**Background**
Data centres run racks of enclosures that share their power, cooling air, network and management among many servers. Each bay needs a dual-socket server blade that one technician can swap from the front aisle while its neighbours keep running.

**Goals**
- Two 130 W LGA2011 processors and 24 DDR3 modules, 133.35 mm long and 30 mm high.
- Two PCIe x8 network cards, 141 x 92 mm, and an optional frame of 2.5 inch drives, 11 mm high.
- Seating and removal without tools, with at most 50 N of hand force. Any release yields to 15 N.
- Inside access without tools once the blade is out.
- On the front: two buttons, five lamps, a USB and a breakout socket, and a 40 x 35 mm label that can be read with the blade running.
- At most 7 kg fully fitted.
- Air leaves at most 15 K warmer than it enters.

**Constraints**
- The bay clears by 0.8 mm a body 204 x 45 mm with a rail 6 mm deep, 30 mm high, at mid-height on the left. Over the first 55 mm the rail's groove opens up to 41 mm above the underside. The blade must bond electrically to both bay walls and must not go in upside down.
- The bay's right wall, 1 mm thick, begins 5 mm behind the seated blade's front face, with 12 mm free beyond it. Two slots to pull or push against run from 9 to 15.5 mm behind that face, at heights 1.5 to 5.5 and 38.8 to 42.8 mm.
- Midplane connectors end 520 mm behind the front face. They take 150 N to mate or part, over the last 3.5 mm.
- Nothing stands more than 25 mm before the front face when seated.
- Supply: 12 V, 40 A. Air: 30 l/s at up to 35 °C, front to rear.
- Each processor needs its cooler pressed on with 180 to 270 N.
- 20,000 a year. The maker presses sheet, moulds plastics and assembles boards. A mould or casting die may have one slide at most, and final assembly is by hand, without welding.

# The design

Positions below are x to the right of the middle, y rearwards from the tray's front edge, and heights from the underside.

## What the bay and the midplane demand

- **Seating:** 150 N at the connectors against 50 N of hand force needs a ratio of at least 3, over 3.5 mm.
- **Heat:** fully fitted I expect about 430 W, so 430 / 12 = 36 A. At 30 l/s and 35 °C the air warms by 430 / (1.15 x 1005 x 0.030) = 12.4 K. Of the 430 W, about 100 W go to the memory modules, the drives and the second card.
- **Height:** 45 mm less a 1 mm floor, 2 mm behind the board, a 2 mm board and a 0.8 mm cover leaves 39.2 mm for everything on the board.

## Fitting 24 modules and two processors into 204 mm

| Choice | Taken | Alternative | Why it loses |
|---|---|---|---|
| Processors | In line, six slots on each side of each | Side by side | Two 66 mm loading frames and 12 slots at 9.8 mm need 250 mm |
| Network cards | Flat, on risers | Upright in the board | A 92 mm card doesn't stand in 39.2 mm |
| Seating | Lever with claws | Straight push; jack screw | 150 N by hand; a tool |
| Lid | Hooks on pins, with a latch | Screws | A tool |
| Vents | Hexagons | Round holes | With the same 1.4 mm webs, 55% open instead of 60% |

The board is 200.6 mm wide and hangs from ten standoffs under the tray's floor. From the front come the ports, two rows of memory, each with a processor in its middle, then the cards over the chipset and network chip.

## The second processor breathes warm air

The front processor warms the whole stream by 130 / 34.7 = 3.7 K, so the rear sink gets more surface. Its fins are 26 mm high and the front ones 15 mm. The front sink's brackets carry the drives 26.9 mm above the board, which leaves 12.3 mm under the cover. A 12 mm foam blank shuts that space while it is empty, and two baffles keep air from slipping past the rear sink.

Both sinks are copper, to spread heat from a 38 mm lid over an 82 mm wide plate. Together they weigh about 1 kg. Four springs press each sink: 79,300 x 1.1⁴ / (8 x 6.9³ x 4) = 11 N/mm, compressed 5 mm, gives 55 N each and 220 N in all. The screws bottom on their shoulders, so the fitter can't change this.

## Pulling in against 150 N

The lever turns 90° on a 4 mm pin at the right front corner. Its two claws reach through the bay's slots. Even with the load at a claw's tip, 13 mm from the pin, the hand gives 150 x 13 / 75 = 26 N at the middle of the grip.

The bay's wall lies 5.5 mm outside the pin's axis. The wall begins 2.5 mm in front of the axis. With the lever open, the hub's face, 4.6 mm behind the axis, meets it 7.1 mm before the blade is home, and from there the claws draw it in. On opening, the back of a claw, 13.6 mm from the axis, leaves the wall √(13.6² − 5.5²) = 12.4 mm behind the pin. The slot ends 8 mm behind it, so the blade is pushed out by 4.4 mm. Draft makes the upper claw smaller, and it gives about 4 mm. From there the hub's face bears on the wall's front edge and pushes the blade on to 7.1 mm.

The pin runs from the front frame's flange to the tray's floor. A tab with two rivets ties that flange to the right wall. The handle is a strip 4.2 mm high along the bottom edge, ending level with the lower edge of the frame's vents. A sprung catch at its end holds it shut.

## A front that is mostly holes

A steel frame shields and a black bezel covers it. The 4.9 mm hexagons stand at 6.3 mm pitch. There is no free face for a label, so a card 51.6 mm wide slides out by 40 mm from under the floor.

The rail on the left wall is the key: turned over, the blade meets a wall without a groove. Six springs at the floor's edges stand 2 mm proud and are pressed in 1.2 mm when the blade is centred.

## Pieces at 20,000 a year

| Pieces | Material | Process | What it asks of the shape |
|---|---|---|---|
| Tray, front frame | Galvanised steel, 1.0 mm | Progressive die | One thickness, 1 mm bend radius |
| Cover, carrier, drive brackets | Galvanised steel, 0.8 mm | Progressive die | One thickness, 0.8 mm bend radius |
| Earth springs, card clips | Stainless spring strip, 0.15 and 0.3 mm | Progressive die | Bend radius of four thicknesses |
| Lever | Zinc | Die casting, drilled, painted | Draft, one slide for the hollow |
| Bezel, grip, identity card, baffles, riser holders | PC-ABS V0 | Moulding | Windows under barbs instead of slides |
| Catch, buttons; light pipe | PC V0; PC | Moulding | Draft, not yet drawn on catch and light pipe |
| Cover latch | Acetal | Moulding | Spring arm in one piece |
| Pins, shoulder rivets, guide posts | Cold-heading steel | Heading | Solid round blanks |
| Lever, catch and sink springs; push pin springs | Spring steel; stainless steel | Coiling | Seats for the legs or ends |
| Sink bases; fins | Copper | Stamped and faced; stamped and zipped | Flat under the lid; flanges set the pitch |
| Chip sinks | Aluminium | Extruded, sawn, drilled | One section |
| Film; pads and blank | PC V0; foam | Steel-rule die | Flat outline |
| Main board; risers | FR4, ten and four layers | Laminated, placed, reflowed | Clear lands round screws |

## What is bought

Processors, their sockets with loading frames and backplates, chipset and network chip, memory slots, midplane connectors and guide block, card and drive sockets, network card, ports, switches, coin cell and holder, gaskets, push pins, retaining clips, self-clinching standoffs and pins, rivets and screws.

## Building it from the floor down

1. Clinch standoffs and pins into the tray, rivet on earth springs and cover latch, stick down the film.
2. Fit gaskets, catch and identity card to the front frame, and rivet the frame in. One fixing is a screw.
3. Solder and press the board's parts, and fit processors and chip sinks.
4. Slide the board in from the rear, lower it the last 2 mm, push its ports into the front, and screw it down.
5. Snap on the bezel with its buttons and light pipe. Fit the lever with its spring, then the pin.
6. Screw on the sinks, and drop in the baffles and the loaded carrier.
7. Hook the cover over its six pins and slide it 6 mm forward until the latch drops in.

## Check against the brief

- **Processors, 24 modules:** met for space. A seated 30 mm module reaches 32.4 mm above the board, under the baffle's top at 37.5 mm.
- **Cards and drives:** met for space; two cards take 2 x 92 = 184 mm of the 202 mm between the walls, and there are 11.3 mm between the drive pad and the cover for the 11 mm drive frame. What tolerances leave of that 0.3 mm is to be worked out.
- **Hand force 50 N:** met for the connectors' load, 26 N before friction.
- **Release 15 N:** met at the catch, about 4 N from its spring. I estimate 10 N at the cover latch, to be tested.
- **Mating travel 3.5 mm:** met pushing out, about 4 mm at the worse claw, or 3.7 mm with the blade fully to the left, before the hub takes over. Pulling in, the claws' flat front faces come up to the slots' front edges, with roots of 0.8 mm radius; roots of 3 mm would meet the wall first and draw the blade 3 - √(3² − 2.1²) = 0.9 mm past the nominal seat. A blade that lies fully to the right still meets the small root, which pushes it to the left or draws it up to 0.4 mm past the seat. If the connectors bottom before that, the lever doesn't shut. Whether the contacts allow this, and what tolerances leave, is to be tested.
- **Access without tools:** met. Catch and lever free the blade; the unlatched cover slides 6 mm and lifts off, as do carrier and baffles.
- **Front fittings, label 40 x 35 mm:** met; 48 x 40 mm is free beside the card's detent.
- **Mass 7 kg:** to be tested. I estimate 4.7 kg without memory and drives, and under 6 kg full.
- **Air rise 15 K:** met as an average, 12.4 K at 30 l/s. Whether the enclosure can draw 30 l/s is to be tested: the frame's 141 vents open only 2,930 mm², so air passes them at 10 m/s.
- **Processors at 35 °C inlet:** to be tested.
- **Bay:** met for the body. The cover latch's pad ends 39.5 mm up and 50.5 mm behind the front face, within the groove's 41 and 55 mm; the claws take at most 8 of the 12 mm beyond the wall. Screw heads and rivet tails stand 0.6 mm proud in 0.8 mm. The blade can lie 0.8 mm high or low and the lever has 0.3 mm of play on its pin, which leaves the claws 4 - 2 x 0.8 - 0.3 = 2.1 mm of the slots' height. They are 2 mm high, at some cost in strength; at 3 mm they would strike the wall. Closing the lever is to be tested.
- **Bond to both walls:** to be tested. With the blade lying against one side, the other wall is 2 x 0.8 = 1.6 mm away, out of reach of springs 1.4 mm proud. At 2 mm proud they are still pressed in by 0.4 mm. When the blade lies on them I estimate 700 MPa in the strip, under the 965 MPa at which full-hard 301 yields, so they shouldn't take a set. They press with about 7 N each when the blade is centred, and at a friction of 0.3 the six add 13 N in seating, so the 50 N of hand force is to be tested with them.
- **Upside down:** met, by the rail: 204 + 6 = 210 mm against 205.6 mm.
- **Front projection 25 mm:** met with the card in, 22.4 mm over the catch's ribs. Missed while the label is read: the card then stands 46 mm out. The buyer must say whether that is allowed; if not, the label needs another place.
- **Connectors at 520 mm:** met by the main board's and by the network card's own, which is 43 mm long, perhaps as a special part. One of 36 mm would end at 513 mm and miss the 3.5 mm of mating altogether. The card's mating is to be tested.
- **40 A:** met, 36 A expected. Heating of the board's planes is to be tested.
- **Sink load:** met, 220 N between 180 and 270 N.
- **One slide, no welding:** met; only the lever's die has a slide, and no join is welded.

Weak spots I accept or leave open:
- The backplates come within 0.05 mm of the insulating film, so in practice they touch it. They are insulated themselves.
- The baffles also throttle the air to the rear memory. Its temperature is to be worked out before release, and the baffles opened further if it runs too hot.
- A jammed blade forced with 50 N at the handle's end loads the claws with 50 x 95 / 5.5 = 860 N. That needs a test.
- The board's memory, PCIe, SATA, network and USB lanes, and the supply for the termination on the memory modules, are still to be laid.

To the buyer: order the network cards with the 43 mm connector, since with a 36 mm one they don't connect.

design.py (build123d, millimetres) builds the pieces and their assembly, and ends with product, the parts list, where each made piece names the folder of its shop programs. Its other words: bodies: what moves as one, the first standing still; joins: how the copies of a body hold; joints: a tree, each at 0 in the pose drawn; after: joints that move first; holds_by: the pair that keeps a setting, or hand, or load; stops: copies that meet at the end of a range; followers: pushed along until they touch; springs: their two ends; order: each copy with the way it comes from, and how far; show: about six seconds of the product at work; bends: pressed aside as the other moves; part_of: the larger machine; limbs: a latch, tab or flap that bends as part of its piece; yearly: how many are made in a year; spec: the ratings, loads, sizes and flows of such a product; tools: tool points with their payload. Part 1 of 2:

FILE: design.py
"""Half-height dual-socket server blade, lying cover down: the tray floor is on top and the board hangs under it."""
from math import cos, radians, sin, tan
from build123d import *

CUT = Mode.SUBTRACT
UP = (Align.CENTER, Align.CENTER, Align.MIN)

# Case
HALF, HEIGHT, LENGTH, SHEET, THIN = 102, 45, 497, 1, 0.8
FLOOR = HEIGHT - SHEET
RAIL, RAIL_LOW, RAIL_HIGH = -108, 7.5, 37.5
COVER_END, COVER_SLIDE, COVER_RAMP, WALL_START = 490, 6, 7, 18.5
RECESS = 0.3
FLOOR_RECESSES = [((-48, 179), 63, 198), ((59.5, 136), 47, 198)]
DIMPLE, DIMPLE_D = (-65, 30), 4
FLOOR_HOLES = [(22, 46), (-65.5, 455), (65.5, 455)]
FRONT_FIXINGS = [(-96.4 + 60.8 * i, 5) for i in range(4)]
FRONT_SCREW = FRONT_FIXINGS[1]
FRONT_RIVETS = [p for p in FRONT_FIXINGS if p != FRONT_SCREW]
SIDE_RIVET, RIVET_D = (9, 25), 2.4
TAB_END, TAB_RIVETS = 32.5, [(23, 6), (29, 6)]
EARTH_X, EARTH_PITCH, EARTH_T, EYELET_SINK = 92.5, 9.2, 0.15, 0.4
EARTHS = [(-1, 62), (-1, 215), (-1, 333), (1, 88), (1, 214), (1, 346)]
COVER_PINS, PIN_LEFT, PIN_RIGHT = (52, 183, 436), 13.5, 5.5
BOARD_SCREWS = [(-95, 25), (79.6, 25), (-95, 185), (95, 185), (-77, 382), (72, 382), (-92.5, 476), (92.5, 476)]

# Front
FACE, BACK, BEZEL_END = -3, -1, 88
FLANGE, FLANGE_END = 0.9, 16
CELL, CELL_PITCH, CELL_X, CELL_Z = 4.9, 6.3, -96, 0.5
COLUMN = CELL_PITCH * cos(radians(30))
BUTTONS, BUTTON_Z, BUTTON_STROKE = (-9.7, 1.7), 36, 0.9
LAMPS, LAMP_Z, LAMP, LAMP_Y = [-54.6 + 7.8 * i for i in range(5)], 37.6, 2.8, 12.6
USB_X, USB_Z, BREAKOUT_X, BREAKOUT_Z = 30.8, 36.9, -80.2, 35
TAG_LEFT, TAG_RIGHT, TAG_Z, TAG_T, TAG_STROKE = -92.6, -41, 42.3, 1.4, 40
TOP_FLANGE_END, BARB_Y = 11, 6
SNAPS = [(-17.5, FLOOR - SHEET, 0), (CELL_X + 20 * COLUMN, FLOOR - SHEET, 0), (CELL_X + 28 * COLUMN, FLOOR - SHEET, 0),
         (BEZEL_END - SHEET, 13.1, 90), (RAIL + 2 * SHEET, 15.3, -90)]
GASKETS, GASKET_L, GASKET_W, GASKET_SEAT = [(-56.5, 6.3), (49.5, 6.3)], 71, 7, 0.6

# Ejector and cover latch
PIVOT, PIVOT_D, LEVER_SWING, HUB, CLAW_ROOT, CLAW_FACE = (97.3, 4.5), 4, 90, 4.6, 0.8, 6  # the bay's slots begin at y = 6
HANDLE_Z, HANDLE_T, HANDLE_FRONT, POST_Z, POST_TOP = 0.2, 4.2, -25, 2, 42.3
GRIP_PEGS, GRIP_PEG_D, GRIP_Y, GRIP_Z = (14, 31), 2, -8.5, HANDLE_Z + HANDLE_T / 2
LEVER_COIL = dict(wire=0.8, radius=2.7, angle=7 * 360 + 90, legs=(5, 11.5))
LEVER_COIL_Z = 19
LEVER_LEG_Z = LEVER_COIL_Z + (LEVER_COIL["wire"] + 0.05) * LEVER_COIL["angle"] / 360
CATCH, CATCH_SWING, CATCH_TURN, TOOTH_Y = (3, 7), 13, 25, -10.5
CATCH_COIL = dict(wire=1, radius=2.8, angle=720, legs=(8.5, 17.5))
CATCH_SPRING = Pos(*CATCH, 4.95) * Rot(0, 0, CATCH_TURN + 90)
LANCE_W, LANCE_L = 3, 7
LANCE = Pos(*CATCH) * Rot(0, 0, CATCH_TURN) * Pos(-15, CATCH_COIL["radius"] + 1 + LANCE_L / 2)
SHOULDER_D, SHOULDER_L, TAIL_D = 4, 5.9, 2.5
ROCKER, ROCKER_PEG, ROCKER_SWING, ROCKER_X, ROCKER_T, NOSE_Y = (58, 24), (78, 24), 4, -104.2, 2.4, 102

# Main board and cooling
BOARD_Z, BOARD_T, BOARD_HALF, BOARD_END = 40, 2, 100.3, 496
SLOT_ROWS, SLOT_X, SLOT_PITCH = (104.5, 268), 47, 9.8
SLOTS = [(side * (SLOT_X + SLOT_PITCH * i), y, i % 3, side) for y in SLOT_ROWS for side in (-1, 1) for i in range(6)]
CPUS, CPU_TOP = (113, 274.5), 8
STUDS = [(x, y) for x in (-28, 28) for y in (-47, 47)]  # LGA2011 narrow pattern, M4 on 56 x 94
FRAME_SCREWS = [(x, y) for x in (-23, 23) for y in (-34.6, 34.6)]
STUD_H, LOAD_FRAME_T = 4.6, 1.8
BASE_HALF, BASE_T, FACING, FIN_T, SINK_SPRING = 41, 2.9, 0.1, 0.3, 10.7
BRACKET_PEGS, PEG_D = [(x, y) for x in (-33.5, 33.5) for y in (-64.3, -57.2)] + [(33.5, 61.5), (33.5, 68.6), (-28.4, 66), (-35.5, 66)], 2.5
FINS = {"front middle": dict(span=(-41, 53), height=15, pitch=2.1, count=21, locks=(-31, 27)),
        "front side": dict(span=(-41, 39), height=15, pitch=2.1, count=10, locks=(-31, 27)),
        "rear middle": dict(span=(-54.5, 54.5), height=26, pitch=1.8, count=24, locks=(-37, 32)),
        "rear side": dict(span=(-42, 39), height=26, pitch=1.8, count=12, locks=(-37, 32))}  # side stacks run out to the edge
BRACKET_H = 16
CHIPS, CHIP_H, CHIP_PINS = [(-42, 405), (36, 405)], 2.5, [(-20, -12), (20, 12)]
CHIP_SINK, CHIP_BASE, PIN_SPRING = 34, 2, 6
COIN, INNER_USB, DRIVE_SOCKET = (9, 200), (96, 420), (25, 209.5)
USB_LEGS, USB_LEG_Y, USB_LEG_D = (-6.55, 6.55), 5.5, 2.3  # holes for the shells' legs
BAFFLE_X, BAFFLE_HALF, BAFFLE_Y, BAFFLE_Z, BAFFLE_PEGS = 71.5, 28.3, 190, 1.2, (-9.8, 9.8)
LATCH_H = 20
REAR_X, REAR_END, SIGNAL_X, POWER_X = 1, 517, 10.5, 27.3
PLUG_PEGS, GUIDE_SCREWS = (BOARD_END - 20, BOARD_END - 4), (BOARD_END - 18, BOARD_END - 8)

# Mezzanine carrier
CARRIER_X, CARRIER_Z, CARRIER_FRONT, CARRIER_END = -6.2, 1.2, 348.5, 488.5
CARRIER_IN, WING_Y, WING_DROP = CARRIER_Z + THIN, 454.5, 1.6
CARRIER_RECESS, CARRIER_RIB = ((CARRIER_X, 410.5), 124, 64), ((78, 379), 8, 53)
CLIPS = [(CARRIER_X + s * x, y, turn) for s in (-1, 1) for x, y, turn in ((16.7, 364.3, 180), (79.3, 477, 0))]
CLIP_PITCH, CLIP_T, COLLAR_D, COLLAR_H = 7.3, 0.3, 2.2, 0.9
CARD_PINS = [(CARRIER_X + s * x, y) for s in (-1, 1) for x, y in ((6.5, 359), (91, 481))]
POSTS, BUSH_L = [(CARRIER_X + s * 9.9, 458.5) for s in (-1, 1)], 7
RISERS = [(-96, 384, 0), (86.8, 379.3, 180)]
HOLDER_HOLES = [[(5, -30.8), (5, 18.7)], [(8.2, -34.3), (8.2, 34.3)]]
HOLDER_T, CARD_Z, CARD_T = 1.2, 10, 1.6
RISER_TOP, RISER_HALF, RISER_SHOULDER = CARRIER_IN + HOLDER_T, 31, 27
SOCKET_H, SOCKET_DEPTH, FINGER_HALF, KEY_AT = 11, 7.5, 25.65, -13.5  # PCIe x8 card edge, 1.0 pitch
RISER_H = BOARD_Z - SOCKET_H + SOCKET_DEPTH - RISER_TOP


def across(y):
    """A sketch plane in x, z; it faces the front."""
    return Plane.XZ.offset(-y)


def block(xs, ys, zs, mode=Mode.ADD):
    with Locations((min(xs), min(ys), min(zs))):
        Box(*(max(s) - min(s) for s in (xs, ys, zs)), align=Align.MIN, mode=mode)


def prism(plane, corners, amount, taper=0, mode=Mode.ADD):
    with BuildSketch(plane) as outline:
        Polygon(*corners, align=None)
    extrude(outline.sketch, amount, dir=plane.z_dir, taper=taper, mode=mode)


def rounds(plane, places, d, amount, mode=Mode.ADD):
    with BuildSketch(plane) as circles, Locations(*places):
        Circle(d / 2)
    extrude(circles.sketch, amount, mode=mode)


def turned(profile):
    """A piece of revolution about z, from its radii and heights."""
    with BuildPart() as piece:
        with BuildSketch(Plane.XZ):
            Polygon(*profile, align=None)
        revolve()
    return piece.part


def bent(plane, middle, t, r, amount):
    """Sheet of thickness t along a middle line, with inside radius r."""
    with BuildSketch(plane) as section:
        with BuildLine():
            line = FilletPolyline(*middle, radius=r + t / 2, mode=Mode.PRIVATE).wire()
            skins = [line.offset_2d(t / 2, side=side, closed=False) for side in (Side.LEFT, Side.RIGHT)]
            add(skins)
            for end in (middle[0], middle[-1]):
                Line(*[skin.vertices().sort_by_distance(end)[0] for skin in skins])
        make_face()
    extrude(section.sketch, amount, dir=plane.z_dir)


def round_corners(piece, t, r=0.6):
    fillet([e for e in piece.edges().filter_by(GeomType.LINE) if abs(e.length - t) < 1e-4], r)


def emboss(plane, at, size, h, t):
    """A pressed panel with walls at 45 degrees; plane lies on the face that it rises from."""
    for drop, mode in ((0, Mode.ADD), (t, CUT)):
        with BuildSketch(plane.offset(h - drop)) as top, Locations(at):
            RectangleRounded(*size, 2) if len(size) == 2 else Circle(size[0] / 2)
        with BuildSketch(plane.offset(-drop)) as foot, Locations(at):
            RectangleRounded(size[0] + 2 * h, size[1] + 2 * h, 2 + h) if len(size) == 2 else Circle(size[0] / 2 + h)
        loft([foot.sketch, top.sketch], mode=mode)


def cells():
    return [(CELL_X + COLUMN * i, CELL_Z + CELL_PITCH * (j + i % 2 / 2)) for i in range(-2, 34) for j in range(7)]


def earth_eyelets():
    return [(side * EARTH_X, y + s * EARTH_PITCH / 2) for side, y in EARTHS for s in (-1, 1)]


def clip_collars():
    return [(x + s * CLIP_PITCH / 2, y) for x, y, _ in CLIPS for s in (-1, 1)]


def holder_rivets():
    return [(x + u * cos(radians(turn)), y + v * cos(radians(turn))) for (x, y, turn), holes in zip(RISERS, HOLDER_HOLES) for u, v in holes]


def make_tray():
    m = SHEET / 2
    with BuildPart() as tray:
        bent(across(0), [(RAIL + m, RAIL_LOW), (RAIL + m, RAIL_HIGH - m), (m - HALF, RAIL_HIGH - m), (m - HALF, HEIGHT - m), (HALF - m, HEIGHT - m), (HALF - m, 0)], SHEET, SHEET, -LENGTH)
        # room for the claws; the tongue between them stops the open lever
        stop = PIVOT[1] + HUB - 0.03
        prism(Plane.YZ.offset(HALF - 3.5), [(0, 0), (WALL_START, 0), (WALL_START, 5.6), (stop, 5.6), (stop, 38.7), (WALL_START, 38.7), (WALL_START, HEIGHT), (0, HEIGHT)], 4, mode=CUT)
        block((HALF - 4, HALF), (0, WALL_START - 1.5), (FLOOR, HEIGHT))
        # the walls end short of the floor; the right one is lowered for the carrier's wing
        prism(Plane.YZ.offset(RAIL), [(COVER_END, 0), (LENGTH, 0), (LENGTH, 30), (COVER_END, 10)], HALF - RAIL, mode=CUT)
        block((HALF - 2, HALF), (WING_Y - 1, LENGTH), (0, CARRIER_IN + WING_DROP), CUT)
        for side, y in EARTHS:
            block((side * (EARTH_X + 2.8), side * HALF), (y - 10.5, y + 10.5), (40.8, HEIGHT), CUT)
        block((ROCKER_X - 0.2, 1 - HALF), (31.3, 48.5), (34, 39.8), CUT)  # for the cover latch's pad
        round_corners(tray, SHEET)
        for at, *size in FLOOR_RECESSES + [(DIMPLE, DIMPLE_D)]:
            emboss(Plane((0, 0, FLOOR), (1, 0, 0), (0, 0, -1)), (at[0], -at[1]), size, RECESS, SHEET)
        with Locations(*[(*p, HEIGHT) for p in earth_eyelets()]):
            CounterSinkHole(RIVET_D / 2 + 0.05, RIVET_D / 2 + 0.05 + EYELET_SINK, SHEET, 90)
        for places, d in ((FLOOR_HOLES, 5.2), (FRONT_RIVETS, RIVET_D + 0.1), ([FRONT_SCREW, PIVOT], 2.7), (BOARD_SCREWS + POSTS, 4.2)):
            rounds(Plane.XY.offset(FLOOR), places, d, SHEET, CUT)
        for places, d in (([ROCKER, ROCKER_PEG], TAIL_D + 0.1), ([SIDE_RIVET], RIVET_D + 0.1), ([(y, PIN_LEFT) for y in COVER_PINS], 3.5)):
            rounds(Plane.YZ.offset(RAIL), places, d, SHEET, CUT)
        for places, d in ((TAB_RIVETS, RIVET_D + 0.1), ([(y, PIN_RIGHT) for y in COVER_PINS], 3.5)):
            rounds(Plane.YZ.offset(HALF), places, d, -SHEET, CUT)
    return tray.part


def make_cover():
    m, left, right = THIN / 2, RAIL + SHEET + 0.1, HALF - SHEET - 0.1
    with BuildPart() as cover:
        bent(across(WALL_START + 1), [(left + m, 18.2), (left + m, RAIL_LOW + m), (m - HALF, RAIL_LOW + m), (m - HALF, m), (right - m, m), (right - m, 11)], THIN, THIN, WALL_START + 1 - COVER_END)
        block((-98, 92), (0, WALL_START + 2), (0, THIN))
        for ys in ((0, TAB_END + 1), (WING_Y - COVER_SLIDE - COVER_RAMP - 1, COVER_END)):
            block((right - 3, HALF), ys, (0, 11), CUT)
        block((CATCH[0] - 3.5, CATCH[0] + 3.5), (0, CATCH[1] + 3.5), (0, THIN), CUT)
        block((ROCKER_X - 0.2, 1 - HALF), (NOSE_Y - 0.3, NOSE_Y + 8), (5, 11.5), CUT)  # pocket for the latch's nose
        for x, z in ((left, PIN_LEFT), (right - THIN, PIN_RIGHT)):
            for y in COVER_PINS:  # hook slots, entered at 45 degrees
                turn, w = y - COVER_SLIDE, 1.6
                prism(Plane.YZ.offset(x), [(y + 1.5, z - w), (y + 1.5, z + w), (turn + 0.8, z + w), (turn + 0.8 - 5, z + w + 5), (turn - 0.55 - 5 - 2 * w, z + w + 5), (turn - 0.55, z - w)], THIN, mode=CUT)
        round_corners(cover, THIN)
    return cover.part


def bezel_cells():
    return [(x, z) for x, z in cells() if (x > -100 or 12 < z < 30 and (x > -105 or z > 20)) and (z < 33 or x > 10) and not (-12 < x < 5 and (z < 4 or z > 30)) and not (22 < x < 39 and z > 33)]


def frame_cells():
    """The bezel's vents that the steel behind them repeats."""
    return [(x, z) for x, z in bezel_cells() if -97 < x < 80 and 6 < z < 39 and (z < 29 or x > 40 or 12 < x < 20 and z < 36)
            and not (-12 < x < 14 and z < 11)]


def make_front_frame():
    m, inner, top = SHEET / 2, BACK + 2 * SHEET, FLOOR - SHEET
    mid, left, end = BACK + m, RAIL + SHEET, BEZEL_END - 3.2
    window = CATCH[0] - 10.95, CATCH[0] - 1.3
    with BuildPart() as frame:
        bent(Plane.YZ.offset(-100), [(FLANGE_END, FLANGE + m), (mid, FLANGE + m), (mid, FLOOR - m), (TOP_FLANGE_END, FLOOR - m)], SHEET, SHEET, 100 + end)
        block((end, HALF), (inner + 1.2, FLANGE_END), (FLANGE, FLANGE + SHEET))  # bearing for the lever's pin
        block((BEZEL_END, HALF), (BACK, inner + 1.2), (FLANGE, FLANGE + SHEET))
        block((90, HALF - 4.5), (FLANGE_END, TAB_END), (FLANGE, FLANGE + SHEET))  # a tab ties that bearing to the right wall
        bent(across(WALL_START + 1), [(92, FLANGE + m), (HALF - SHEET - m, FLANGE + m), (HALF - SHEET - m, 10)], SHEET, SHEET, WALL_START + 1 - TAB_END)
        block((end, BEZEL_END + 2.5), (inner + 0.8, TOP_FLANGE_END), (top, FLOOR))
        bent(Plane.XY.offset(6), [(80, mid), (BEZEL_END - m, mid), (BEZEL_END - m, FLANGE_END)], SHEET, SHEET, 32.5)
        bent(Plane.XY.offset(RAIL_LOW + 3.3), [(-95, mid), (left + m, mid), (left + m, FLANGE_END)], SHEET, SHEET, 24.2)
        bent(across(inner + 1.5), [(left + m, 12), (left + m, RAIL_LOW + m), (-HALF, RAIL_LOW + m)], SHEET, SHEET, inner + 1.5 - FLANGE_END)
        block((TAG_LEFT - 0.2, TAG_RIGHT + 0.2), (BACK, TOP_FLANGE_END), (41.2, FLOOR), CUT)  # the identity card's way out
        block(window, (BACK, inner + 1.2), (FLANGE, 5), CUT)  # its ends stop the catch
        block((window[0], CATCH[0] + 7), (BACK, BACK + SHEET), (4.6, 8.9), CUT)  # lets the catch's tail in
        for x, z, turn in SNAPS:
            with Locations(Pos(x, 0, z) * Rot(0, turn, 0)):
                block((-2, 2), (BACK, inner + 1.2), (-2.2, SHEET), CUT)
                block((-2, 2), (BARB_Y - 0.25, BARB_Y + 3.3), (0, SHEET), CUT)
        round_corners(frame, SHEET, 0.5)
        with BuildSketch(across(BACK)):
            with Locations(*[(x, BUTTON_Z) for x in BUTTONS]):
                Circle(4.4)
            with Locations(*[(x, LAMP_Z) for x in LAMPS]):
                RectangleRounded(LAMP + 0.6, LAMP + 0.6, 0.5)
            with Locations((USB_X, USB_Z)):
                RectangleRounded(13.6, 6.2, 0.5)
            with Locations((BREAKOUT_X, BREAKOUT_Z)):
                RectangleRounded(24, 5.6, 0.5)
        extrude(amount=-SHEET, mode=CUT)
        for at in GASKETS:
            emboss(Plane.XY.offset(FLANGE + SHEET), at, (GASKET_L + 1, GASKET_W), GASKET_SEAT, SHEET)
        with Locations(LANCE):  # seat of the catch spring
            block((-LANCE_W / 2, LANCE_W / 2), (-LANCE_L / 2, LANCE_L / 2), (FLANGE, FLANGE + SHEET), CUT)
            block((-LANCE_W / 2, LANCE_W / 2), (-LANCE_L / 2 - m, m - LANCE_L / 2), (FLANGE + m, FLANGE + m + LANCE_L))
        rounds(Plane.XY.offset(FLANGE), [PIVOT], PIVOT_D + 0.1, SHEET, CUT)
        rounds(Plane.XY.offset(FLANGE), [CATCH], TAIL_D + 0.1, SHEET, CUT)
        rounds(Plane.XY.offset(top), FRONT_RIVETS, RIVET_D + 0.1, SHEET, CUT)
        rounds(Plane.XY.offset(top), [FRONT_SCREW], 2.5 + SHEET, -0.8)
        rounds(Plane.XY.offset(FLOOR), [FRONT_SCREW], 2.5, -2, CUT)  # M2.5
        for x, places in ((left, [SIDE_RIVET]), (HALF - 2 * SHEET, TAB_RIVETS)):
            rounds(Plane.YZ.offset(x), places, RIVET_D + 0.1, SHEET, CUT)
        rounds(Plane.YZ.offset(BEZEL_END), [(PIVOT[1] + LEVER_COIL["radius"] - 0.6, LEVER_LEG_Z)], 2, -SHEET, CUT)
        with BuildSketch(across(BACK)), Locations(*frame_cells()):
            RegularPolygon(CELL / 2, 6, major_radius=False)
        extrude(amount=-SHEET, mode=CUT)
    return frame.part

def make_bezel():
    rim = HEIGHT - 1.1
    with BuildSketch() as panels:  # where the honeycomb is closed
        for (x0, x1), (z0, z1) in (((RAIL, 10), (31.1, HEIGHT)), ((RAIL - 2, RAIL + 1.2), (0, HEIGHT)), ((-12, 5), (29.5, 32)), ((22.5, 38.5), (32.5, HEIGHT)), ((-10.4, 7), (0, 6))):
            with Locations((x0, z0)):
                Rectangle(x1 - x0, z1 - z0, align=Align.MIN)
    cell = RegularPolygon(CELL / 2, 6, major_radius=False)
    vents = [across(BACK) * (Pos(x, z) * cell - panels.sketch).face() for x, z in bezel_cells()]
    with BuildPart() as bezel:
        prism(across(BACK), [(-HALF, 0.1), (BEZEL_END, 0.1), (BEZEL_END, rim), (HALF, rim), (HALF, HEIGHT), (-HALF, HEIGHT), (-HALF, RAIL_HIGH), (RAIL, RAIL_HIGH), (RAIL, RAIL_LOW), (-HALF, RAIL_LOW)], BACK - FACE)
        prism(across(0), [(HALF, rim), (HALF, HEIGHT), (-HALF, HEIGHT), (-HALF, RAIL_HIGH), (RAIL, RAIL_HIGH), (RAIL, RAIL_LOW), (RAIL + 1, RAIL_LOW), (RAIL + 1, RAIL_HIGH - 1), (1 - HALF, RAIL_HIGH - 1), (1 - HALF, rim)], -BACK)
        with BuildSketch(across(BACK)):
            with Locations(*[(x, BUTTON_Z) for x in BUTTONS]):
                Circle(3.6)
            with Locations(*[(x, LAMP_Z) for x in LAMPS]):
                Rectangle(LAMP + 0.2, LAMP + 0.2)
            with Locations((USB_X, USB_Z)):
                RectangleRounded(13.6, 6.2, 0.5)
            with Locations((BREAKOUT_X, BREAKOUT_Z)):
                RectangleRounded(24, 5.6, 0.5)
        extrude(amount=BACK - FACE, mode=CUT)
        chamfer(bezel.edges().filter_by(GeomType.CIRCLE).filter_by(lambda e: e.radius > 3).group_by(Axis.Y)[0], 0.7)
        block((LAMPS[0] - 2.1, LAMPS[-1] + 2.1), (BACK - 1, BACK), (LAMP_Z - LAMP / 2 - 0.1, LAMP_Z + LAMP / 2 + 0.1), CUT)  # the light pipe's seat
        block((TAG_LEFT - 0.2, -28.5), (FACE, BACK), (TAG_Z - 0.2, rim), CUT)
        block((CATCH[0] - 12, CATCH[0] + 2.6), (FACE, BACK), (0, 4.8), CUT)
        for x, z, turn in SNAPS:
            place = Pos(x, 0, z) * Rot(0, turn, 0)
            prism(Plane(place * Plane.YZ.offset(-1.5).location), [(BACK, -1), (BARB_Y + 2.8, -0.9), (BARB_Y + 2.8, 0), (BARB_Y + 0.7, 0.5), (BARB_Y + 0.05, 0.5), (BARB_Y + 0.05, 0), (BACK, -0.08)], 3)
            with Locations(place):  # window under the barb
                block((-1.5, 1.5), (FACE, BACK), (-0.08, 0.9 if turn == 0 else 1), CUT)
        extrude(vents, BACK - FACE, dir=(0, -1, 0), mode=CUT)
    return bezel.part


def lever_pocket():
    """The hollow of the lever's post, and the room between its claws."""
    x, y = PIVOT
    with BuildPart() as pocket:
        with BuildSketch() as plan:
            Polygon((85, y), (90.9, y), (91.3, -9), (94.5, -8.8), (98.2, -5.8), (100.4, -0.5), (100.55, y), (114, y), (114, 40), (85, 40), align=None)
            fillet(plan.vertices().filter_by(lambda v: v.Y < -5), 1.5)
        extrude(amount=HEIGHT)
        prism(Plane.YZ.offset(85), [(-12, 4.9), (40, 3.5), (40, 40.7), (-12, 39.3)], 30, mode=Mode.INTERSECT)
        prism(Plane.YZ.offset(85), [(-1, 19), (y, 18.5), (y, 26), (-1, 25.5)], 7)
    return pocket.part


def make_lever(drilled=True):
    x, y = PIVOT
    with BuildPart() as lever:
        with BuildSketch(Plane.XY.offset(POST_Z)) as post:
            Polygon((89, y), (89, -11.2), (95, -10.8), (99.8, -7), (x + HUB, -1), (x + HUB, CLAW_FACE), (104.8, CLAW_FACE), (110.3, 4.8), (110.6, 8), (109.2, 10.6), (105.5, 11.6), (102, 11.6), (93, 8), align=None)
            fillet(post.vertices().filter_by(lambda v: v.Y > 7.1 and v.X > 100), 3)
            fillet(post.vertices().filter_by(lambda v: v.Y < 0 or v.X > 109 and v.Y < 5.5), 0.6)
            fillet(post.vertices().sort_by_distance((x + HUB, CLAW_FACE))[0], CLAW_ROOT)
        extrude(amount=POST_TOP - POST_Z)
        draft(lever.faces().sort_by(Axis.Z)[1:-1], Plane.XY.offset(POST_Z), 0.5)
        with BuildSketch(Plane.XY.offset(HANDLE_Z)) as handle:
            Polygon((2.4, HANDLE_FRONT), (30, HANDLE_FRONT), (40, -16), (90.5, -14.5), (100, -7), (101.4, FACE), (89, FACE), (88, FACE - 0.7), (47, FACE - 0.7), (46, FACE), (39, FACE),
                    (35, GRIP_Y), (10, GRIP_Y), (7, -4.5), (4, -4.5), (2.2, -6.5), (2.2, TOOTH_Y), (5.7, TOOTH_Y), (2.1, -18), align=None)
            fillet(handle.vertices().filter_by(lambda v: v.Y < -12), 0.8)
        extrude(amount=HANDLE_T, taper=1.5)
        with Locations((x, y, POST_TOP)):
            Cone(3.4, 3.3, FLOOR - POST_TOP - 0.2, align=UP)
        # brings the upper claw's front, set back by the draft, level with the lower one's
        prism(Plane.XY.offset(36), [(102.8, CLAW_FACE), (104.8, CLAW_FACE), (109.4, 5), (109.4, 8), (102.8, 8)], 6, taper=0.5)
        add(lever_pocket(), mode=CUT)
        for zs in ((0, 2.45), (41.75, HEIGHT)):  # leaves the claws 2 high
            block((x + HUB + 0.1, 112), (4, 13), zs, CUT)
        if drilled:
            rounds(Plane.XY, [PIVOT], PIVOT_D + 0.1, HEIGHT, CUT)
            rounds(across(GRIP_Y), [(p, GRIP_Z) for p in GRIP_PEGS], GRIP_PEG_D, 5, CUT)
    return lever.part


def make_grip():
    with BuildPart() as grip:
        with BuildSketch(Plane.XY.offset(HANDLE_Z)):
            with BuildLine():
                Polyline((7.6, -5.2), (10.05, GRIP_Y), (34.95, GRIP_Y), (37.3, -5.2), (35, -5.2))
                SagittaArc((35, -5.2), (10, -5.2), 1.3)
                Line((10, -5.2), (7.6, -5.2))
            make_face()
        extrude(amount=HANDLE_T)
        rounds(across(GRIP_Y), [(p, GRIP_Z) for p in GRIP_PEGS], GRIP_PEG_D - 0.1, 4)
    return grip.part


def make_catch():
    x, y = CATCH
    top, arm = HANDLE_Z + HANDLE_T, FLANGE + SHEET + 0.1
    peg = (Pos(x, y) * Rot(0, 0, CATCH_TURN) * Pos(6.8, CATCH_COIL["radius"] + 2)).position
    with BuildPart() as catch:
        with BuildSketch(Plane.XY.offset(arm)) as outline:
            Polygon((-7.2, HANDLE_FRONT), (1.9, HANDLE_FRONT), (1.6, -18), (5.1, TOOTH_Y - 0.4), (1.7, TOOTH_Y - 0.4), (1.7, 2.5), (7.5, 4), (9.5, 14), (7.5, 16), (0, 12), (-5.9, 1.5), (-5.9, -14.5), (-7.6, -16), align=None)
            fillet(outline.vertices().filter_by(lambda v: abs(v.Y - TOOTH_Y) > 1), 0.8)
        extrude(amount=top - arm)
        with BuildSketch(Plane.XY.offset(arm)):
            add(outline.sketch_local)
            Polygon((-9, -30), (9, -30), (9, FACE), (-2.8, FACE), (-2.8, -11), (-9, -17), align=None, mode=Mode.INTERSECT)
        extrude(amount=HANDLE_Z - arm)
        with Locations((peg.X, peg.Y, top)):  # takes the spring's leg
            Cylinder(1.5, 1.4, align=UP)
        rounds(Plane.XY.offset(top), [(-5 + 2.3 * i, HANDLE_FRONT) for i in range(3)], 0.8, arm - top)  # thumb ribs
        rounds(Plane.XY, [CATCH], SHOULDER_D + 0.2, top, CUT)
    return catch.part


def torsion_spring(wire, radius, angle, legs):
    """It enters along +y at x = radius, and winds up anticlockwise."""
    pitch = wire + 0.05
    with BuildPart() as spring:
        with BuildLine() as path:
            first = Line((radius, -legs[0], 0), (radius, 0, 0))
            coil = Helix(pitch, pitch * angle / 360, radius)
            Line(coil @ 1, coil @ 1 + Vector(0, legs[1]).rotate(Axis.Z, angle))
        with BuildSketch(Plane(first @ 0, z_dir=first % 0)):
            Circle(wire / 2)
        sweep(path=path.line, is_frenet=True)
    return spring.part


def make_lever_spring():
    return torsion_spring(**LEVER_COIL)


def make_catch_spring():
    return torsion_spring(**CATCH_COIL)


PIN_PROFILE = [(0, -0.8), (3, -0.8), (3, 0), (PIVOT_D / 2, 0), (PIVOT_D / 2, FLOOR - FLANGE), (0, FLOOR - FLANGE)]
PIN_THREAD, PIN_HOLE, PIN_KEY = 6, 7.5, 2


def make_pivot_pin():
    with BuildPart() as pin:
        add(turned(PIN_PROFILE))
        rounds(Plane.XY.offset(FLOOR - FLANGE), [(0, 0)], 2.5, -PIN_THREAD, CUT)  # M2.5
        rounds(Plane.XY.offset(FLOOR - FLANGE), [(0, 0)], 2.05, -PIN_HOLE, CUT)
        with BuildSketch(Plane.XY.offset(PIN_PROFILE[0][1])):  # a key holds it while its screw is tightened
            RegularPolygon(PIN_KEY / 2, 6, major_radius=False)
        extrude(amount=PIN_KEY, mode=CUT)
    return pin.part


def rivet_profile(staked):
    r, head = TAIL_D / 2, 0.6
    tail = [(0, -SHEET - head), (2.1, -SHEET - head), (2.1, -SHEET), (r, -SHEET)] if staked else [(0, -SHEET - 1.7), (r, -SHEET - 1.7)]
    return [*tail, (r, 0), (SHOULDER_D / 2, 0), (SHOULDER_D / 2, SHOULDER_L), (3.4, SHOULDER_L), (3.4, SHOULDER_L + 0.8), (0, SHOULDER_L + 0.8)]


def make_shoulder_rivet(staked=True):
    return turned(rivet_profile(staked))


def make_cover_latch():
    """A rocker with its pad in front and its nose behind. The nose's face is square to the pivot, so the cover can't cam it out.
    The spring arm is drawn as moulded, 0.6 into the rail's roof."""
    (y, z), side, roof = ROCKER, Plane.YZ.offset(ROCKER_X), RAIL_HIGH - SHEET
    reach = ROCKER_PEG[0] - y
    travel = reach * sin(radians(ROCKER_SWING))
    with BuildPart() as latch:
        with BuildSketch(side) as outline:
            Polygon((33, 39.5), (33, 29), (50, 22), (57, 11), (NOSE_Y + 1.5, 11), (NOSE_Y, RAIL_LOW - 0.5), (NOSE_Y + 5, RAIL_LOW - 0.5), (NOSE_Y + 7.5, 11), (NOSE_Y + 7.5, 16), (99, 21), (99, 26.3),
                    (124.5, roof - 1.5), (124.5, roof + 0.6), (122.7, roof + 0.6), (122, roof - 0.45), (99, 28.7), (58, 29.5), (47.5, 34), (47.5, 39.5), align=None)
            fillet(outline.vertices().filter_by(lambda v: v.X < 110 and not NOSE_Y - 1 < v.X < NOSE_Y + 2), 1)
        extrude(amount=ROCKER_T)
        with BuildSketch(Plane.YZ.offset(RAIL + SHEET + 0.2)):  # hubs
            with Locations(ROCKER, (ROCKER_PEG[0], z - travel / 2)):
                Circle(4.2)
        extrude(amount=SHOULDER_L - 0.4)
        with BuildSketch(Plane.YZ.offset(RAIL)):
            with Locations(ROCKER):
                Circle(SHOULDER_D / 2 + 0.1)
            with Locations((ROCKER_PEG[0], z - travel / 2)):
                SlotOverall(SHOULDER_D + travel + 0.02, SHOULDER_D + 0.2, rotation=90)  # limits the travel both ways
        extrude(amount=8, mode=CUT)
    return latch.part


def make_identity_card():
    tail, detent = TOP_FLANGE_END + TAG_STROKE, TOP_FLANGE_END + 1.8
    with BuildPart() as card:
        with BuildSketch(Plane.XY.offset(TAG_Z)) as outline:
            Polygon((TAG_LEFT, -9), (-78.5, -9), (-71.5, FACE), (-33, FACE), (-33, BACK), (TAG_RIGHT, BACK), (TAG_RIGHT, tail), (TAG_RIGHT + 2.5, tail), (TAG_RIGHT + 2.5, tail + 6),
                    (TAG_LEFT, tail + 6), align=None)
            fillet(outline.vertices().group_by(Axis.Y)[0], 1.5)
            with Locations((TAG_LEFT, detent)):  # a bump on a springy bridge keeps it in
                Polygon((0, -1.6), (0, 2.2), (-0.9, 0.4), (-0.9, -0.6), align=None)
            with Locations((TAG_LEFT + 2, detent)):
                SlotOverall(28, 1.6, rotation=90, mode=CUT)
        extrude(amount=TAG_T)
    return card.part


def make_button():
    return turned([(0, 1.8), (1.7, 2), (3.4, 2), (3.45, 0), (4.2, 0), (4.2, -1), (1.3, -1), (1.25, -4), (0, -4)])


def make_light_pipe():
    low, high = LAMP_Z - LAMP / 2, LAMP_Z + LAMP / 2
    with BuildPart() as pipe:
        block((LAMPS[0] - 2, LAMPS[-1] + 2), (BACK - 0.98, BACK), (low, high))
        for x in LAMPS:
            prism(Plane.YZ.offset(x - LAMP / 2), [(FACE, low), (LAMP_Y - LAMP / 2, low), (LAMP_Y + 1, high - 0.4), (LAMP_Y + 1, high), (FACE, high)], LAMP)
    return pipe.part


def make_earth_spring():
    """Drawn free: its crest stands 2 out of the tray, and the bay's wall, at most 1.6 away, presses it in."""
    m = EARTH_T / 2
    with BuildPart() as spring:
        bent(across(10), [(-3.5, -m), (3.2, -m), (4.2, 0.9), (9.1, 0.8), (11.5 - m, -3.7), (11.5 - m, -4.6)], EARTH_T, 4 * EARTH_T, 20)
        round_corners(spring, EARTH_T)
        for s in (-1, 1):  # slanted edges lead it into the bay
            prism(Plane.YZ.offset(9), [(s * 10, -0.5), (s * 10, -6.5), (s * 5, -6.5)], 3, mode=CUT)
        rounds(Plane.XY, [(0, s * EARTH_PITCH / 2) for s in (-1, 1)], RIVET_D + 0.1, -EARTH_T, CUT)
    return spring.part


def make_film():
    with BuildPart() as film:
        with BuildSketch():
            Polygon((-88, 60), (-36, 60), (-36, 14), (74, 14), (74, 32), (88, 32), (88, 494), (-88, 494), align=None)
            with Locations(*[p for p in BOARD_SCREWS + POSTS if abs(p[0]) < 78], *FLOOR_HOLES):
                Circle(4, mode=CUT)
        extrude(amount=0.25)
    return film.part


def board_holes():
    """Each kind of hole in the main board: its places in the product, and its diameter."""
    return {"screw": (BOARD_SCREWS + POSTS, 3.2), "frame": ([(x, y + c) for c in CPUS for x, y in FRAME_SCREWS], 4.6),
            "baffle": ([(s * BAFFLE_X + x, BAFFLE_Y - 2.4) for s in (-1, 1) for x in BAFFLE_PEGS], 3.2),
            "plug": ([(REAR_X + x, y) for x in (-POWER_X, -SIGNAL_X, SIGNAL_X, POWER_X) for y in PLUG_PEGS], 2), "guide": ([(REAR_X, y) for y in GUIDE_SCREWS], 2.7),
            "push pin": ([(x - u, y + v) for x, y in CHIPS for u, v in CHIP_PINS], 3.2)}


def board_outline():
    x = FRONT_SCREW[0]
    return [(-BOARD_HALF, 1), (x - 3.5, 1), (x - 3.5, 9), (x + 3.5, 9), (x + 3.5, 1), (85, 1), (85, 20), (BOARD_HALF, 20), (BOARD_HALF, BOARD_END), (-BOARD_HALF, BOARD_END)]


def make_main_board():
    """Parts on top; it is turned over in the product, so its x runs the other way."""
    with BuildPart() as board:
        with BuildSketch() as outline:
            Polygon(*[(-x, y) for x, y in board_outline()], align=None)
            fillet(outline.vertices(), 1)
        extrude(amount=BOARD_T, dir=(0, 0, 1))
        for places, d in board_holes().values():
            rounds(Plane.XY, [(-x, y) for x, y in places], d, BOARD_T, CUT)
        for u in USB_LEGS:
            rounds(Plane.XY, [(u - USB_X, USB_LEG_Y), (-INNER_USB[0], INNER_USB[1] + u)], USB_LEG_D, BOARD_T, CUT)
    return board.part


def riser_outline():
    """Across, and down from the top edge to the fingers."""
    shoulder, key = RISER_SHOULDER - RISER_TOP, RISER_H - SOCKET_DEPTH - 0.9
    return [(-RISER_HALF, 0), (-RISER_HALF, -shoulder), (-FINGER_HALF, -shoulder), (-FINGER_HALF, -RISER_H), (KEY_AT - 0.95, -RISER_H), (KEY_AT - 0.95, -key), (KEY_AT + 0.95, -key),
            (KEY_AT + 0.95, -RISER_H), (FINGER_HALF, -RISER_H), (FINGER_HALF, -shoulder), (RISER_HALF, -shoulder), (RISER_HALF, 0)]


def make_riser():
    with BuildPart() as riser:
        with BuildSketch() as outline:
            Polygon(*riser_outline(), align=None)
            fillet(outline.vertices(), 0.6)
        extrude(amount=CARD_T, dir=(0, 0, 1))
    return riser.part


def sink_base(outline, pegs=(), stock=0):
    """stock is what is still to be faced off the processor's side."""
    with BuildPart() as base:
        with BuildSketch(Plane.XY.offset(-stock)) as plate:
            Polygon(*outline, align=None)
            fillet(plate.vertices(), 2)
            with Locations(*STUDS):
                Circle(2.7, mode=CUT)
        extrude(amount=BASE_T + stock)
        if pegs:  # half-sheared
            rounds(Plane.XY.offset(BASE_T), pegs, PEG_D, THIN)
            rounds(Plane.XY.offset(-stock), pegs, PEG_D, THIN, CUT)
    return base.part


def make_front_sink_base(stock=0):
    half = [(21, -48), (21, -70.5), (BASE_HALF, -70.5), (BASE_HALF, 74.5), (21, 74.5), (21, 55)]
    return sink_base(half + [(-x, y) for x, y in reversed(half)], BRACKET_PEGS, stock)


def make_rear_sink_base(stock=0):
    return sink_base([(-BASE_HALF, -55), (BASE_HALF, -55), (BASE_HALF, 55), (-BASE_HALF, 55)], stock=stock)


def fin_outline(span, height, locks, **_):
    """A fin's plate, notched where the fins lock into each other."""
    return [(span[0], 0), (span[1], 0), (span[1], height), *[(x + u, height - v) for x in locks[::-1] for u, v in ((1.2, 0), (0.6, 1), (-0.6, 1), (-1.2, 0))], (span[0], height)]


def fin_flanges(span, height, locks, **_):
    ends = [span[0], locks[0] - 1.2, locks[0] + 1.2, locks[1] - 1.2, locks[1] + 1.2, span[1]]
    return [(*span, 0)] + [(a, b, height) for a, b in zip(ends[::2], ends[1::2])]


def fin_width(pitch, count, **_):
    return (count - 1) * pitch + FIN_T


def make_fins(kind):
    fin = FINS[kind]
    with BuildPart() as stack:
        with BuildSketch(*[Plane.XY.offset(i * fin["pitch"]) for i in range(fin["count"])]):
            Polygon(*fin_outline(**fin), align=None)
        extrude(amount=FIN_T)
        for a, b, y in fin_flanges(**fin):
            block((a, b), (y, abs(y - FIN_T)), (0, fin_width(**fin)))
    return stack.part


def drive_bracket(left, right, top, feet):
    """A bridge over the front sink's base; top and feet are spans along y."""
    m = THIN / 2
    bent(across(feet[0]), [(-40, m), (left + m, m), (left + m, BRACKET_H - m), (right - m, BRACKET_H - m), (right - m, m), (40, m)], THIN, THIN, feet[0] - feet[1])
    block((left + 3.5 * THIN, right - 3.5 * THIN), top, (BRACKET_H - THIN, BRACKET_H))


def make_front_bracket():
    with BuildPart() as bracket:
        drive_bracket(-23, 23, (-70, -41.5), (-67.5, -54))
        bent(Plane.YZ.offset(3.5 * THIN - 23), [(-69, BRACKET_H - THIN / 2), (-75, BRACKET_H - THIN / 2), (-75, BRACKET_H + 7)], THIN, THIN, 46 - 7 * THIN)  # the drive's stop
        block((-16.7, 16.7), (-55, -46), (BRACKET_H - THIN, BRACKET_H), CUT)
        round_corners(bracket, THIN, 1)
        rounds(Plane.XY, [p for p in BRACKET_PEGS if p[1] < 0], PEG_D + 0.1, THIN, CUT)
    return bracket.part


BRACKET_NUT, BRACKET_PIN = (4.8, 74.5), (22, 68)


def make_rear_bracket():
    with BuildPart() as bracket:
        drive_bracket(-23, 27.6, (54.7, 72.5), (57, 72.5))
        block((-1.7, 27.6 - 3.5 * THIN), (72.5, 79.5), (BRACKET_H - THIN, BRACKET_H))
        block((-4.8, 15.7), (58, 64.3), (BRACKET_H - THIN, BRACKET_H), CUT)
        round_corners(bracket, THIN, 0.7)
        rounds(Plane.XY, [p for p in BRACKET_PEGS if p[1] > 0], PEG_D + 0.1, THIN, CUT)
        rounds(Plane.XY.offset(BRACKET_H), [BRACKET_NUT], 3 + THIN, -THIN - 1)
        rounds(Plane.XY.offset(BRACKET_H), [BRACKET_NUT], 3, -2, CUT)  # M3, for a 2.5 inch drive's frame
        rounds(Plane.XY.offset(BRACKET_H), [BRACKET_PIN], 3.5, -THIN, CUT)
    return bracket.part


def make_drive_pad():
    with BuildPart() as pad:
        with BuildSketch():
            RectangleRounded(33, 4, 0.5)
        extrude(amount=1)
    return pad.part


def make_bay_blank():  # it shuts the empty drive bay, so that the air goes through the front sink, and is peeled off for a drive
    with BuildPart() as blank:
        with BuildSketch():
            RectangleRounded(2 * BASE_HALF, 20, 2)
        extrude(amount=12)
    return blank.part


def chip_sink_section():
    fins = [(-15 + 3.75 * i + u, v) for i in range(9) for u, v in ((-0.7, CHIP_BASE), (-0.5, 11), (0.5, 11), (0.7, CHIP_BASE))]
    return [(-24, CHIP_BASE), *fins, (24, CHIP_BASE), (24, 0), (-24, 0)]


def make_chip_sink():
    with BuildPart() as sink:
        with BuildSketch(Plane.XZ):
            Polygon(*chip_sink_section(), align=None)
        extrude(amount=CHIP_SINK / 2, both=True)
        rounds(Plane.XY, CHIP_PINS, 3.2, CHIP_BASE, CUT)
    return sink.part


def coil_spring(outer, wire, length):
    return turned([(outer / 2 - wire, 0), (outer / 2, 0), (outer / 2, length), (outer / 2 - wire, length)])


SINK_COIL, PIN_COIL = dict(outer=8, wire=1.1, length=SINK_SPRING), dict(outer=4.6, wire=0.5, length=PIN_SPRING)


def make_sink_spring():
    return coil_spring(**SINK_COIL)


def make_pin_spring():
    return coil_spring(**PIN_COIL)

def make_baffle():
    """z runs from its top face toward the board, y from its front wall."""
    w, wall, end = BAFFLE_HALF, 1.7, 148
    deep, side = BOARD_Z - BAFFLE_Z, BOARD_Z - LATCH_H - BAFFLE_Z
    with BuildPart() as baffle:
        walls = [(-w, end), (-w, 3), (3 - w, 0), (w - 3, 0), (w, 3), (w, end), (w - 8, end), (w - 8, end - wall), (w - wall, end - wall), (w - wall, 3.7), (w - 3.7, wall),
                 (3.7 - w, wall), (wall - w, 3.7), (wall - w, end - wall), (8 - w, end - wall), (8 - w, end)]
        prism(Plane.XY, walls, side, taper=0.5)
        prism(Plane.XY, [(-19.4, 0), (19.4, 0), (19.4, 44), (w, 44), (w, 119.5), (-w, 119.5), (-w, 82), (-19.4, 82)], 1.3, taper=0.5)
        for s in (-1, 1):
            block((s * (w - 0.5), s * (w - 8)), (end - 8, end - 0.5), (0, 1.3))
        prism(Plane.XY, [(-19, 0), (19, 0), (19, wall), (-19, wall)], deep - 8, taper=0.5)  # the front wall's skirt
        for x in BAFFLE_PEGS:  # legs with pegs
            prism(Plane.XY, [(x - 1.1, -4), (x + 1.1, -4), (x + 1.1, wall), (x - 1.1, wall)], deep, taper=0.5)
            with Locations((x, -2.4, 0)):
                Cone(1.8, 1.4, deep + 1.9, align=UP)
    return baffle.part


def make_carrier(staked=True):
    m, left, right = THIN / 2, 1.2 - HALF, 85
    with BuildPart() as carrier:
        with BuildSketch(Plane.XY.offset(CARRIER_Z)):
            Polygon((left, CARRIER_FRONT), (71, CARRIER_FRONT), (71, 340.5), (right, 340.5), (right, WING_Y), (90, WING_Y), (90, CARRIER_END), (left, CARRIER_END), align=None)
            with Locations(*[(CARRIER_X + s * 53.5, y) for s in (-1, 1) for y in (CARRIER_FRONT - 5, CARRIER_END + 5)]):
                Circle(10, mode=CUT)  # finger notches
            with Locations(*[(x, CARRIER_FRONT if turn else CARRIER_END) for x, _, turn in CLIPS]):
                Rectangle(17, 11, mode=CUT)
        extrude(amount=THIN)
        bent(across(WING_Y), [(89, CARRIER_Z + m), (93, CARRIER_Z + m), (93 + WING_DROP, CARRIER_Z + m + WING_DROP), (HALF, CARRIER_Z + m + WING_DROP)], THIN, THIN, WING_Y - CARRIER_END)
        round_corners(carrier, THIN, 1.5)
        emboss(Plane.XY.offset(CARRIER_IN), CARRIER_RECESS[0], CARRIER_RECESS[1:], RECESS, THIN)
        emboss(Plane((0, 0, CARRIER_Z), (1, 0, 0), (0, 0, -1)), (CARRIER_RIB[0][0], -CARRIER_RIB[0][1]), CARRIER_RIB[1:], RECESS, THIN)
        rounds(Plane.XY.offset(CARRIER_IN), clip_collars(), COLLAR_D + THIN, CLIP_T if staked else COLLAR_H)
        if staked:  # the collars are flared over the clips
            rounds(Plane.XY.offset(CARRIER_IN + CLIP_T), clip_collars(), COLLAR_D + THIN + 0.7, (COLLAR_H - CLIP_T) / 2)
        rounds(Plane.XY.offset(CARRIER_Z), clip_collars(), COLLAR_D, THIN + COLLAR_H, CUT)
        for places, d in ((holder_rivets(), RIVET_D + 0.1), (CARD_PINS, 4.2), (POSTS, 7.2), ([(-97.5, 357), (-97.5, 399), (79, 447.5)], 3)):
            rounds(Plane.XY.offset(CARRIER_Z), places, d, THIN, CUT)
    return carrier.part


def make_card_clip():
    m, card = CLIP_T / 2, CARD_Z + CARD_T / 2 - CARRIER_IN
    with BuildPart() as clip:
        bent(Plane.YZ.offset(-7), [(-3.5, m), (15.2, m), (15.2, card - 1.3), (12.4, card + 1.5), (15.2, card + 6)], CLIP_T, 4 * CLIP_T, 14)
        round_corners(clip, CLIP_T)
        rounds(Plane.XY, [(s * CLIP_PITCH / 2, 0) for s in (-1, 1)], COLLAR_D + THIN + 0.1, CLIP_T, CUT)
    return clip.part


HOLDER_BARB, HOLDER_HOOK = 0.8, RISER_SHOULDER - CARRIER_IN + 0.3


def make_riser_holder():
    """x runs inward from the riser's middle plane, z from the carrier toward the board."""
    gap, end, hook, arm = CARD_T / 2 + 0.1, RISER_HALF + 0.1, HOLDER_HOOK, RISER_HALF + 2.7
    with BuildPart() as holder:
        with BuildSketch() as top:
            Polygon((-gap - 1.6, -arm), (2, -arm), (2, -38), (12, -38), (12, 38), (2, 38), (2, arm), (-gap - 1.6, arm), align=None)
            for a, b in ((-end, -17), (-14, 14), (17, end)):
                Polygon((-gap, a), (gap, a), (gap, b), (-gap, b), align=None, mode=CUT)
            with Locations(*HOLDER_HOLES[0], *HOLDER_HOLES[1]):
                Circle(RIVET_D / 2 + 0.1, mode=CUT)
        extrude(amount=HOLDER_T)
        prism(Plane.XY, [(-gap - 1.6, -end - 1.6), (gap + 1.5, -end - 1.6), (gap + 1.5, 1.8 - end), (gap, 1.8 - end), (gap, -end), (-gap, -end),
                         (-gap, end), (gap, end), (gap, end - 1.8), (gap + 1.5, end - 1.8), (gap + 1.5, end + 1.6), (-gap - 1.6, end + 1.6)], 12, taper=0.5)
        for s in (-1, 1):  # hooks behind the riser's shoulders
            prism(Plane.XY, [(-gap - 1.6, s * end), (gap + 1.5, s * end), (gap + 1.5, s * arm), (-gap - 1.6, s * arm)][::s], hook + 3, taper=0.5)
            prism(Plane.YZ.offset(-gap), [(s * y, z) for y, z in ((end + 1, hook), (end + 1, hook + 3), (end + 0.3, hook + 3), (end - HOLDER_BARB, hook + 0.6), (end - HOLDER_BARB, hook))], 2 * gap)
    return holder.part


POST_D, POST_SHOULDER, POST_THREAD, POST_HEX, POST_HEX_H, POST_NECK = 5, BOARD_Z - CARRIER_Z - BUSH_L, 5, 6, 3, 2.68
POST_TIP = [(POST_D / 2, POST_SHOULDER), (2, POST_SHOULDER), (2, POST_SHOULDER + 4.5), (1.3, POST_SHOULDER + 6.5), (0, POST_SHOULDER + 6.5)]


def make_guide_post():
    with BuildPart() as post:
        add(turned([(0, -POST_THREAD), (1.5, -POST_THREAD), (1.5, -0.5), (POST_NECK / 2, -0.5), (POST_NECK / 2, 0), (POST_D / 2, 0), *POST_TIP]))  # M3
        with BuildSketch():
            RegularPolygon(POST_HEX / 2, 6, major_radius=False)
        extrude(amount=POST_HEX_H)
    return post.part


# Bought parts, standing on z = 0


def make_memory_slot():  # DDR3, 240 contacts; card 133.35 x 1.27
    with BuildPart() as slot:
        prism(Plane.YZ.offset(-3.4), [(-70, 0), (70, 0), (70, 14), (62, 14), (59, 6), (-59, 6), (-62, 14), (-70, 14)], 6.8)
        for ys in ((-66.9, -12.7), (-11.3, 66.9)):
            block((-0.75, 0.75), ys, (2.4, 14), CUT)
    return slot.part


def make_slot_latch():  # it swings out in its socket to eject a module; drawn fixed and shut
    with BuildPart() as latch:
        prism(Plane.YZ.offset(-3.9), [(70, 2), (72, 2), (73.7, 16), (73.7, LATCH_H), (64.2, LATCH_H), (64.2, 18), (67, 18), (67, 14), (70, 14)], 7.8)
    return latch.part


def make_cpu_socket():  # LGA2011
    with BuildPart() as socket:
        Box(51, 58.5, 4.6, align=UP)
        block((-22.6, 22.6), (-26.35, 26.35), (3.4, 4.6), CUT)
        block((-9.5, 9.5), (-13.5, 13.5), (0, 3.4), CUT)  # room for capacitors
    return socket.part


def make_processor():  # a film of grease lies between its lid and the sink; drawn touching
    with BuildPart() as cpu:
        Box(45, 52.5, 1.3, align=UP)
        block((-21, 21), (-24.5, 24.5), (1.3, 2.6))
        block((-19, 19), (-19, 19), (2.6, CPU_TOP - 3.4))
    return cpu.part


def make_loading_frame():  # its load plate and levers hinge open for the processor; drawn shut as one piece
    with BuildPart() as frame:
        with BuildSketch():
            RectangleRounded(66, 104, 5)
            Rectangle(51.6, 59, mode=CUT)
        extrude(amount=LOAD_FRAME_T)
        for s in (-1, 1):
            block((-18, 18), (s * 31, s * 41), (0, 6))
        block((-24, 24), (-31, 31), (6, 7.2))  # load plate
        block((-18, 18), (-41, 41), (6, 7.2))
        block((-19.5, 19.5), (-19.5, 19.5), (6, 7.2), CUT)
        for s in (-1, 1):  # load levers
            rounds(across(s * 40), [(s * 30, 4.5)], 2, s * 78)
            rounds(Plane.YZ, [(s * 39, 4.5)], 2, s * 30)
        rounds(Plane.XY, STUDS, 7.5, STUD_H)
        rounds(Plane.XY, STUDS, 4, STUD_H, CUT)  # M4
        rounds(Plane.XY, FRAME_SCREWS, 3.3, LOAD_FRAME_T, CUT)
    return frame.part


def make_backplate():
    with BuildPart() as plate:
        with BuildSketch():
            RectangleRounded(64, 84, 5)
            RectangleRounded(22, 28, 2, mode=CUT)
        extrude(amount=-1.4)
        rounds(Plane.XY, FRAME_SCREWS, 4.4, BOARD_T - 0.1)
        rounds(Plane.XY.offset(-1.4), FRAME_SCREWS, 3, 4, CUT)  # M3
    return plate.part


def cross_head(profile, size):
    """A screw whose head is uppermost, with a cross recess."""
    top = max(z for _, z in profile)
    with BuildPart() as screw:
        add(turned(profile))
        for turn in (0, 90):
            prism(Plane.XZ.rotated((0, 0, turn)).offset(-size / 8), [(-size / 2, top), (-0.3, top - size / 3), (0.3, top - size / 3), (size / 2, top)], size / 4, mode=CUT)
    return screw.part


SINK_SCREW_L = CPU_TOP + BASE_T + SINK_SPRING - STUD_H
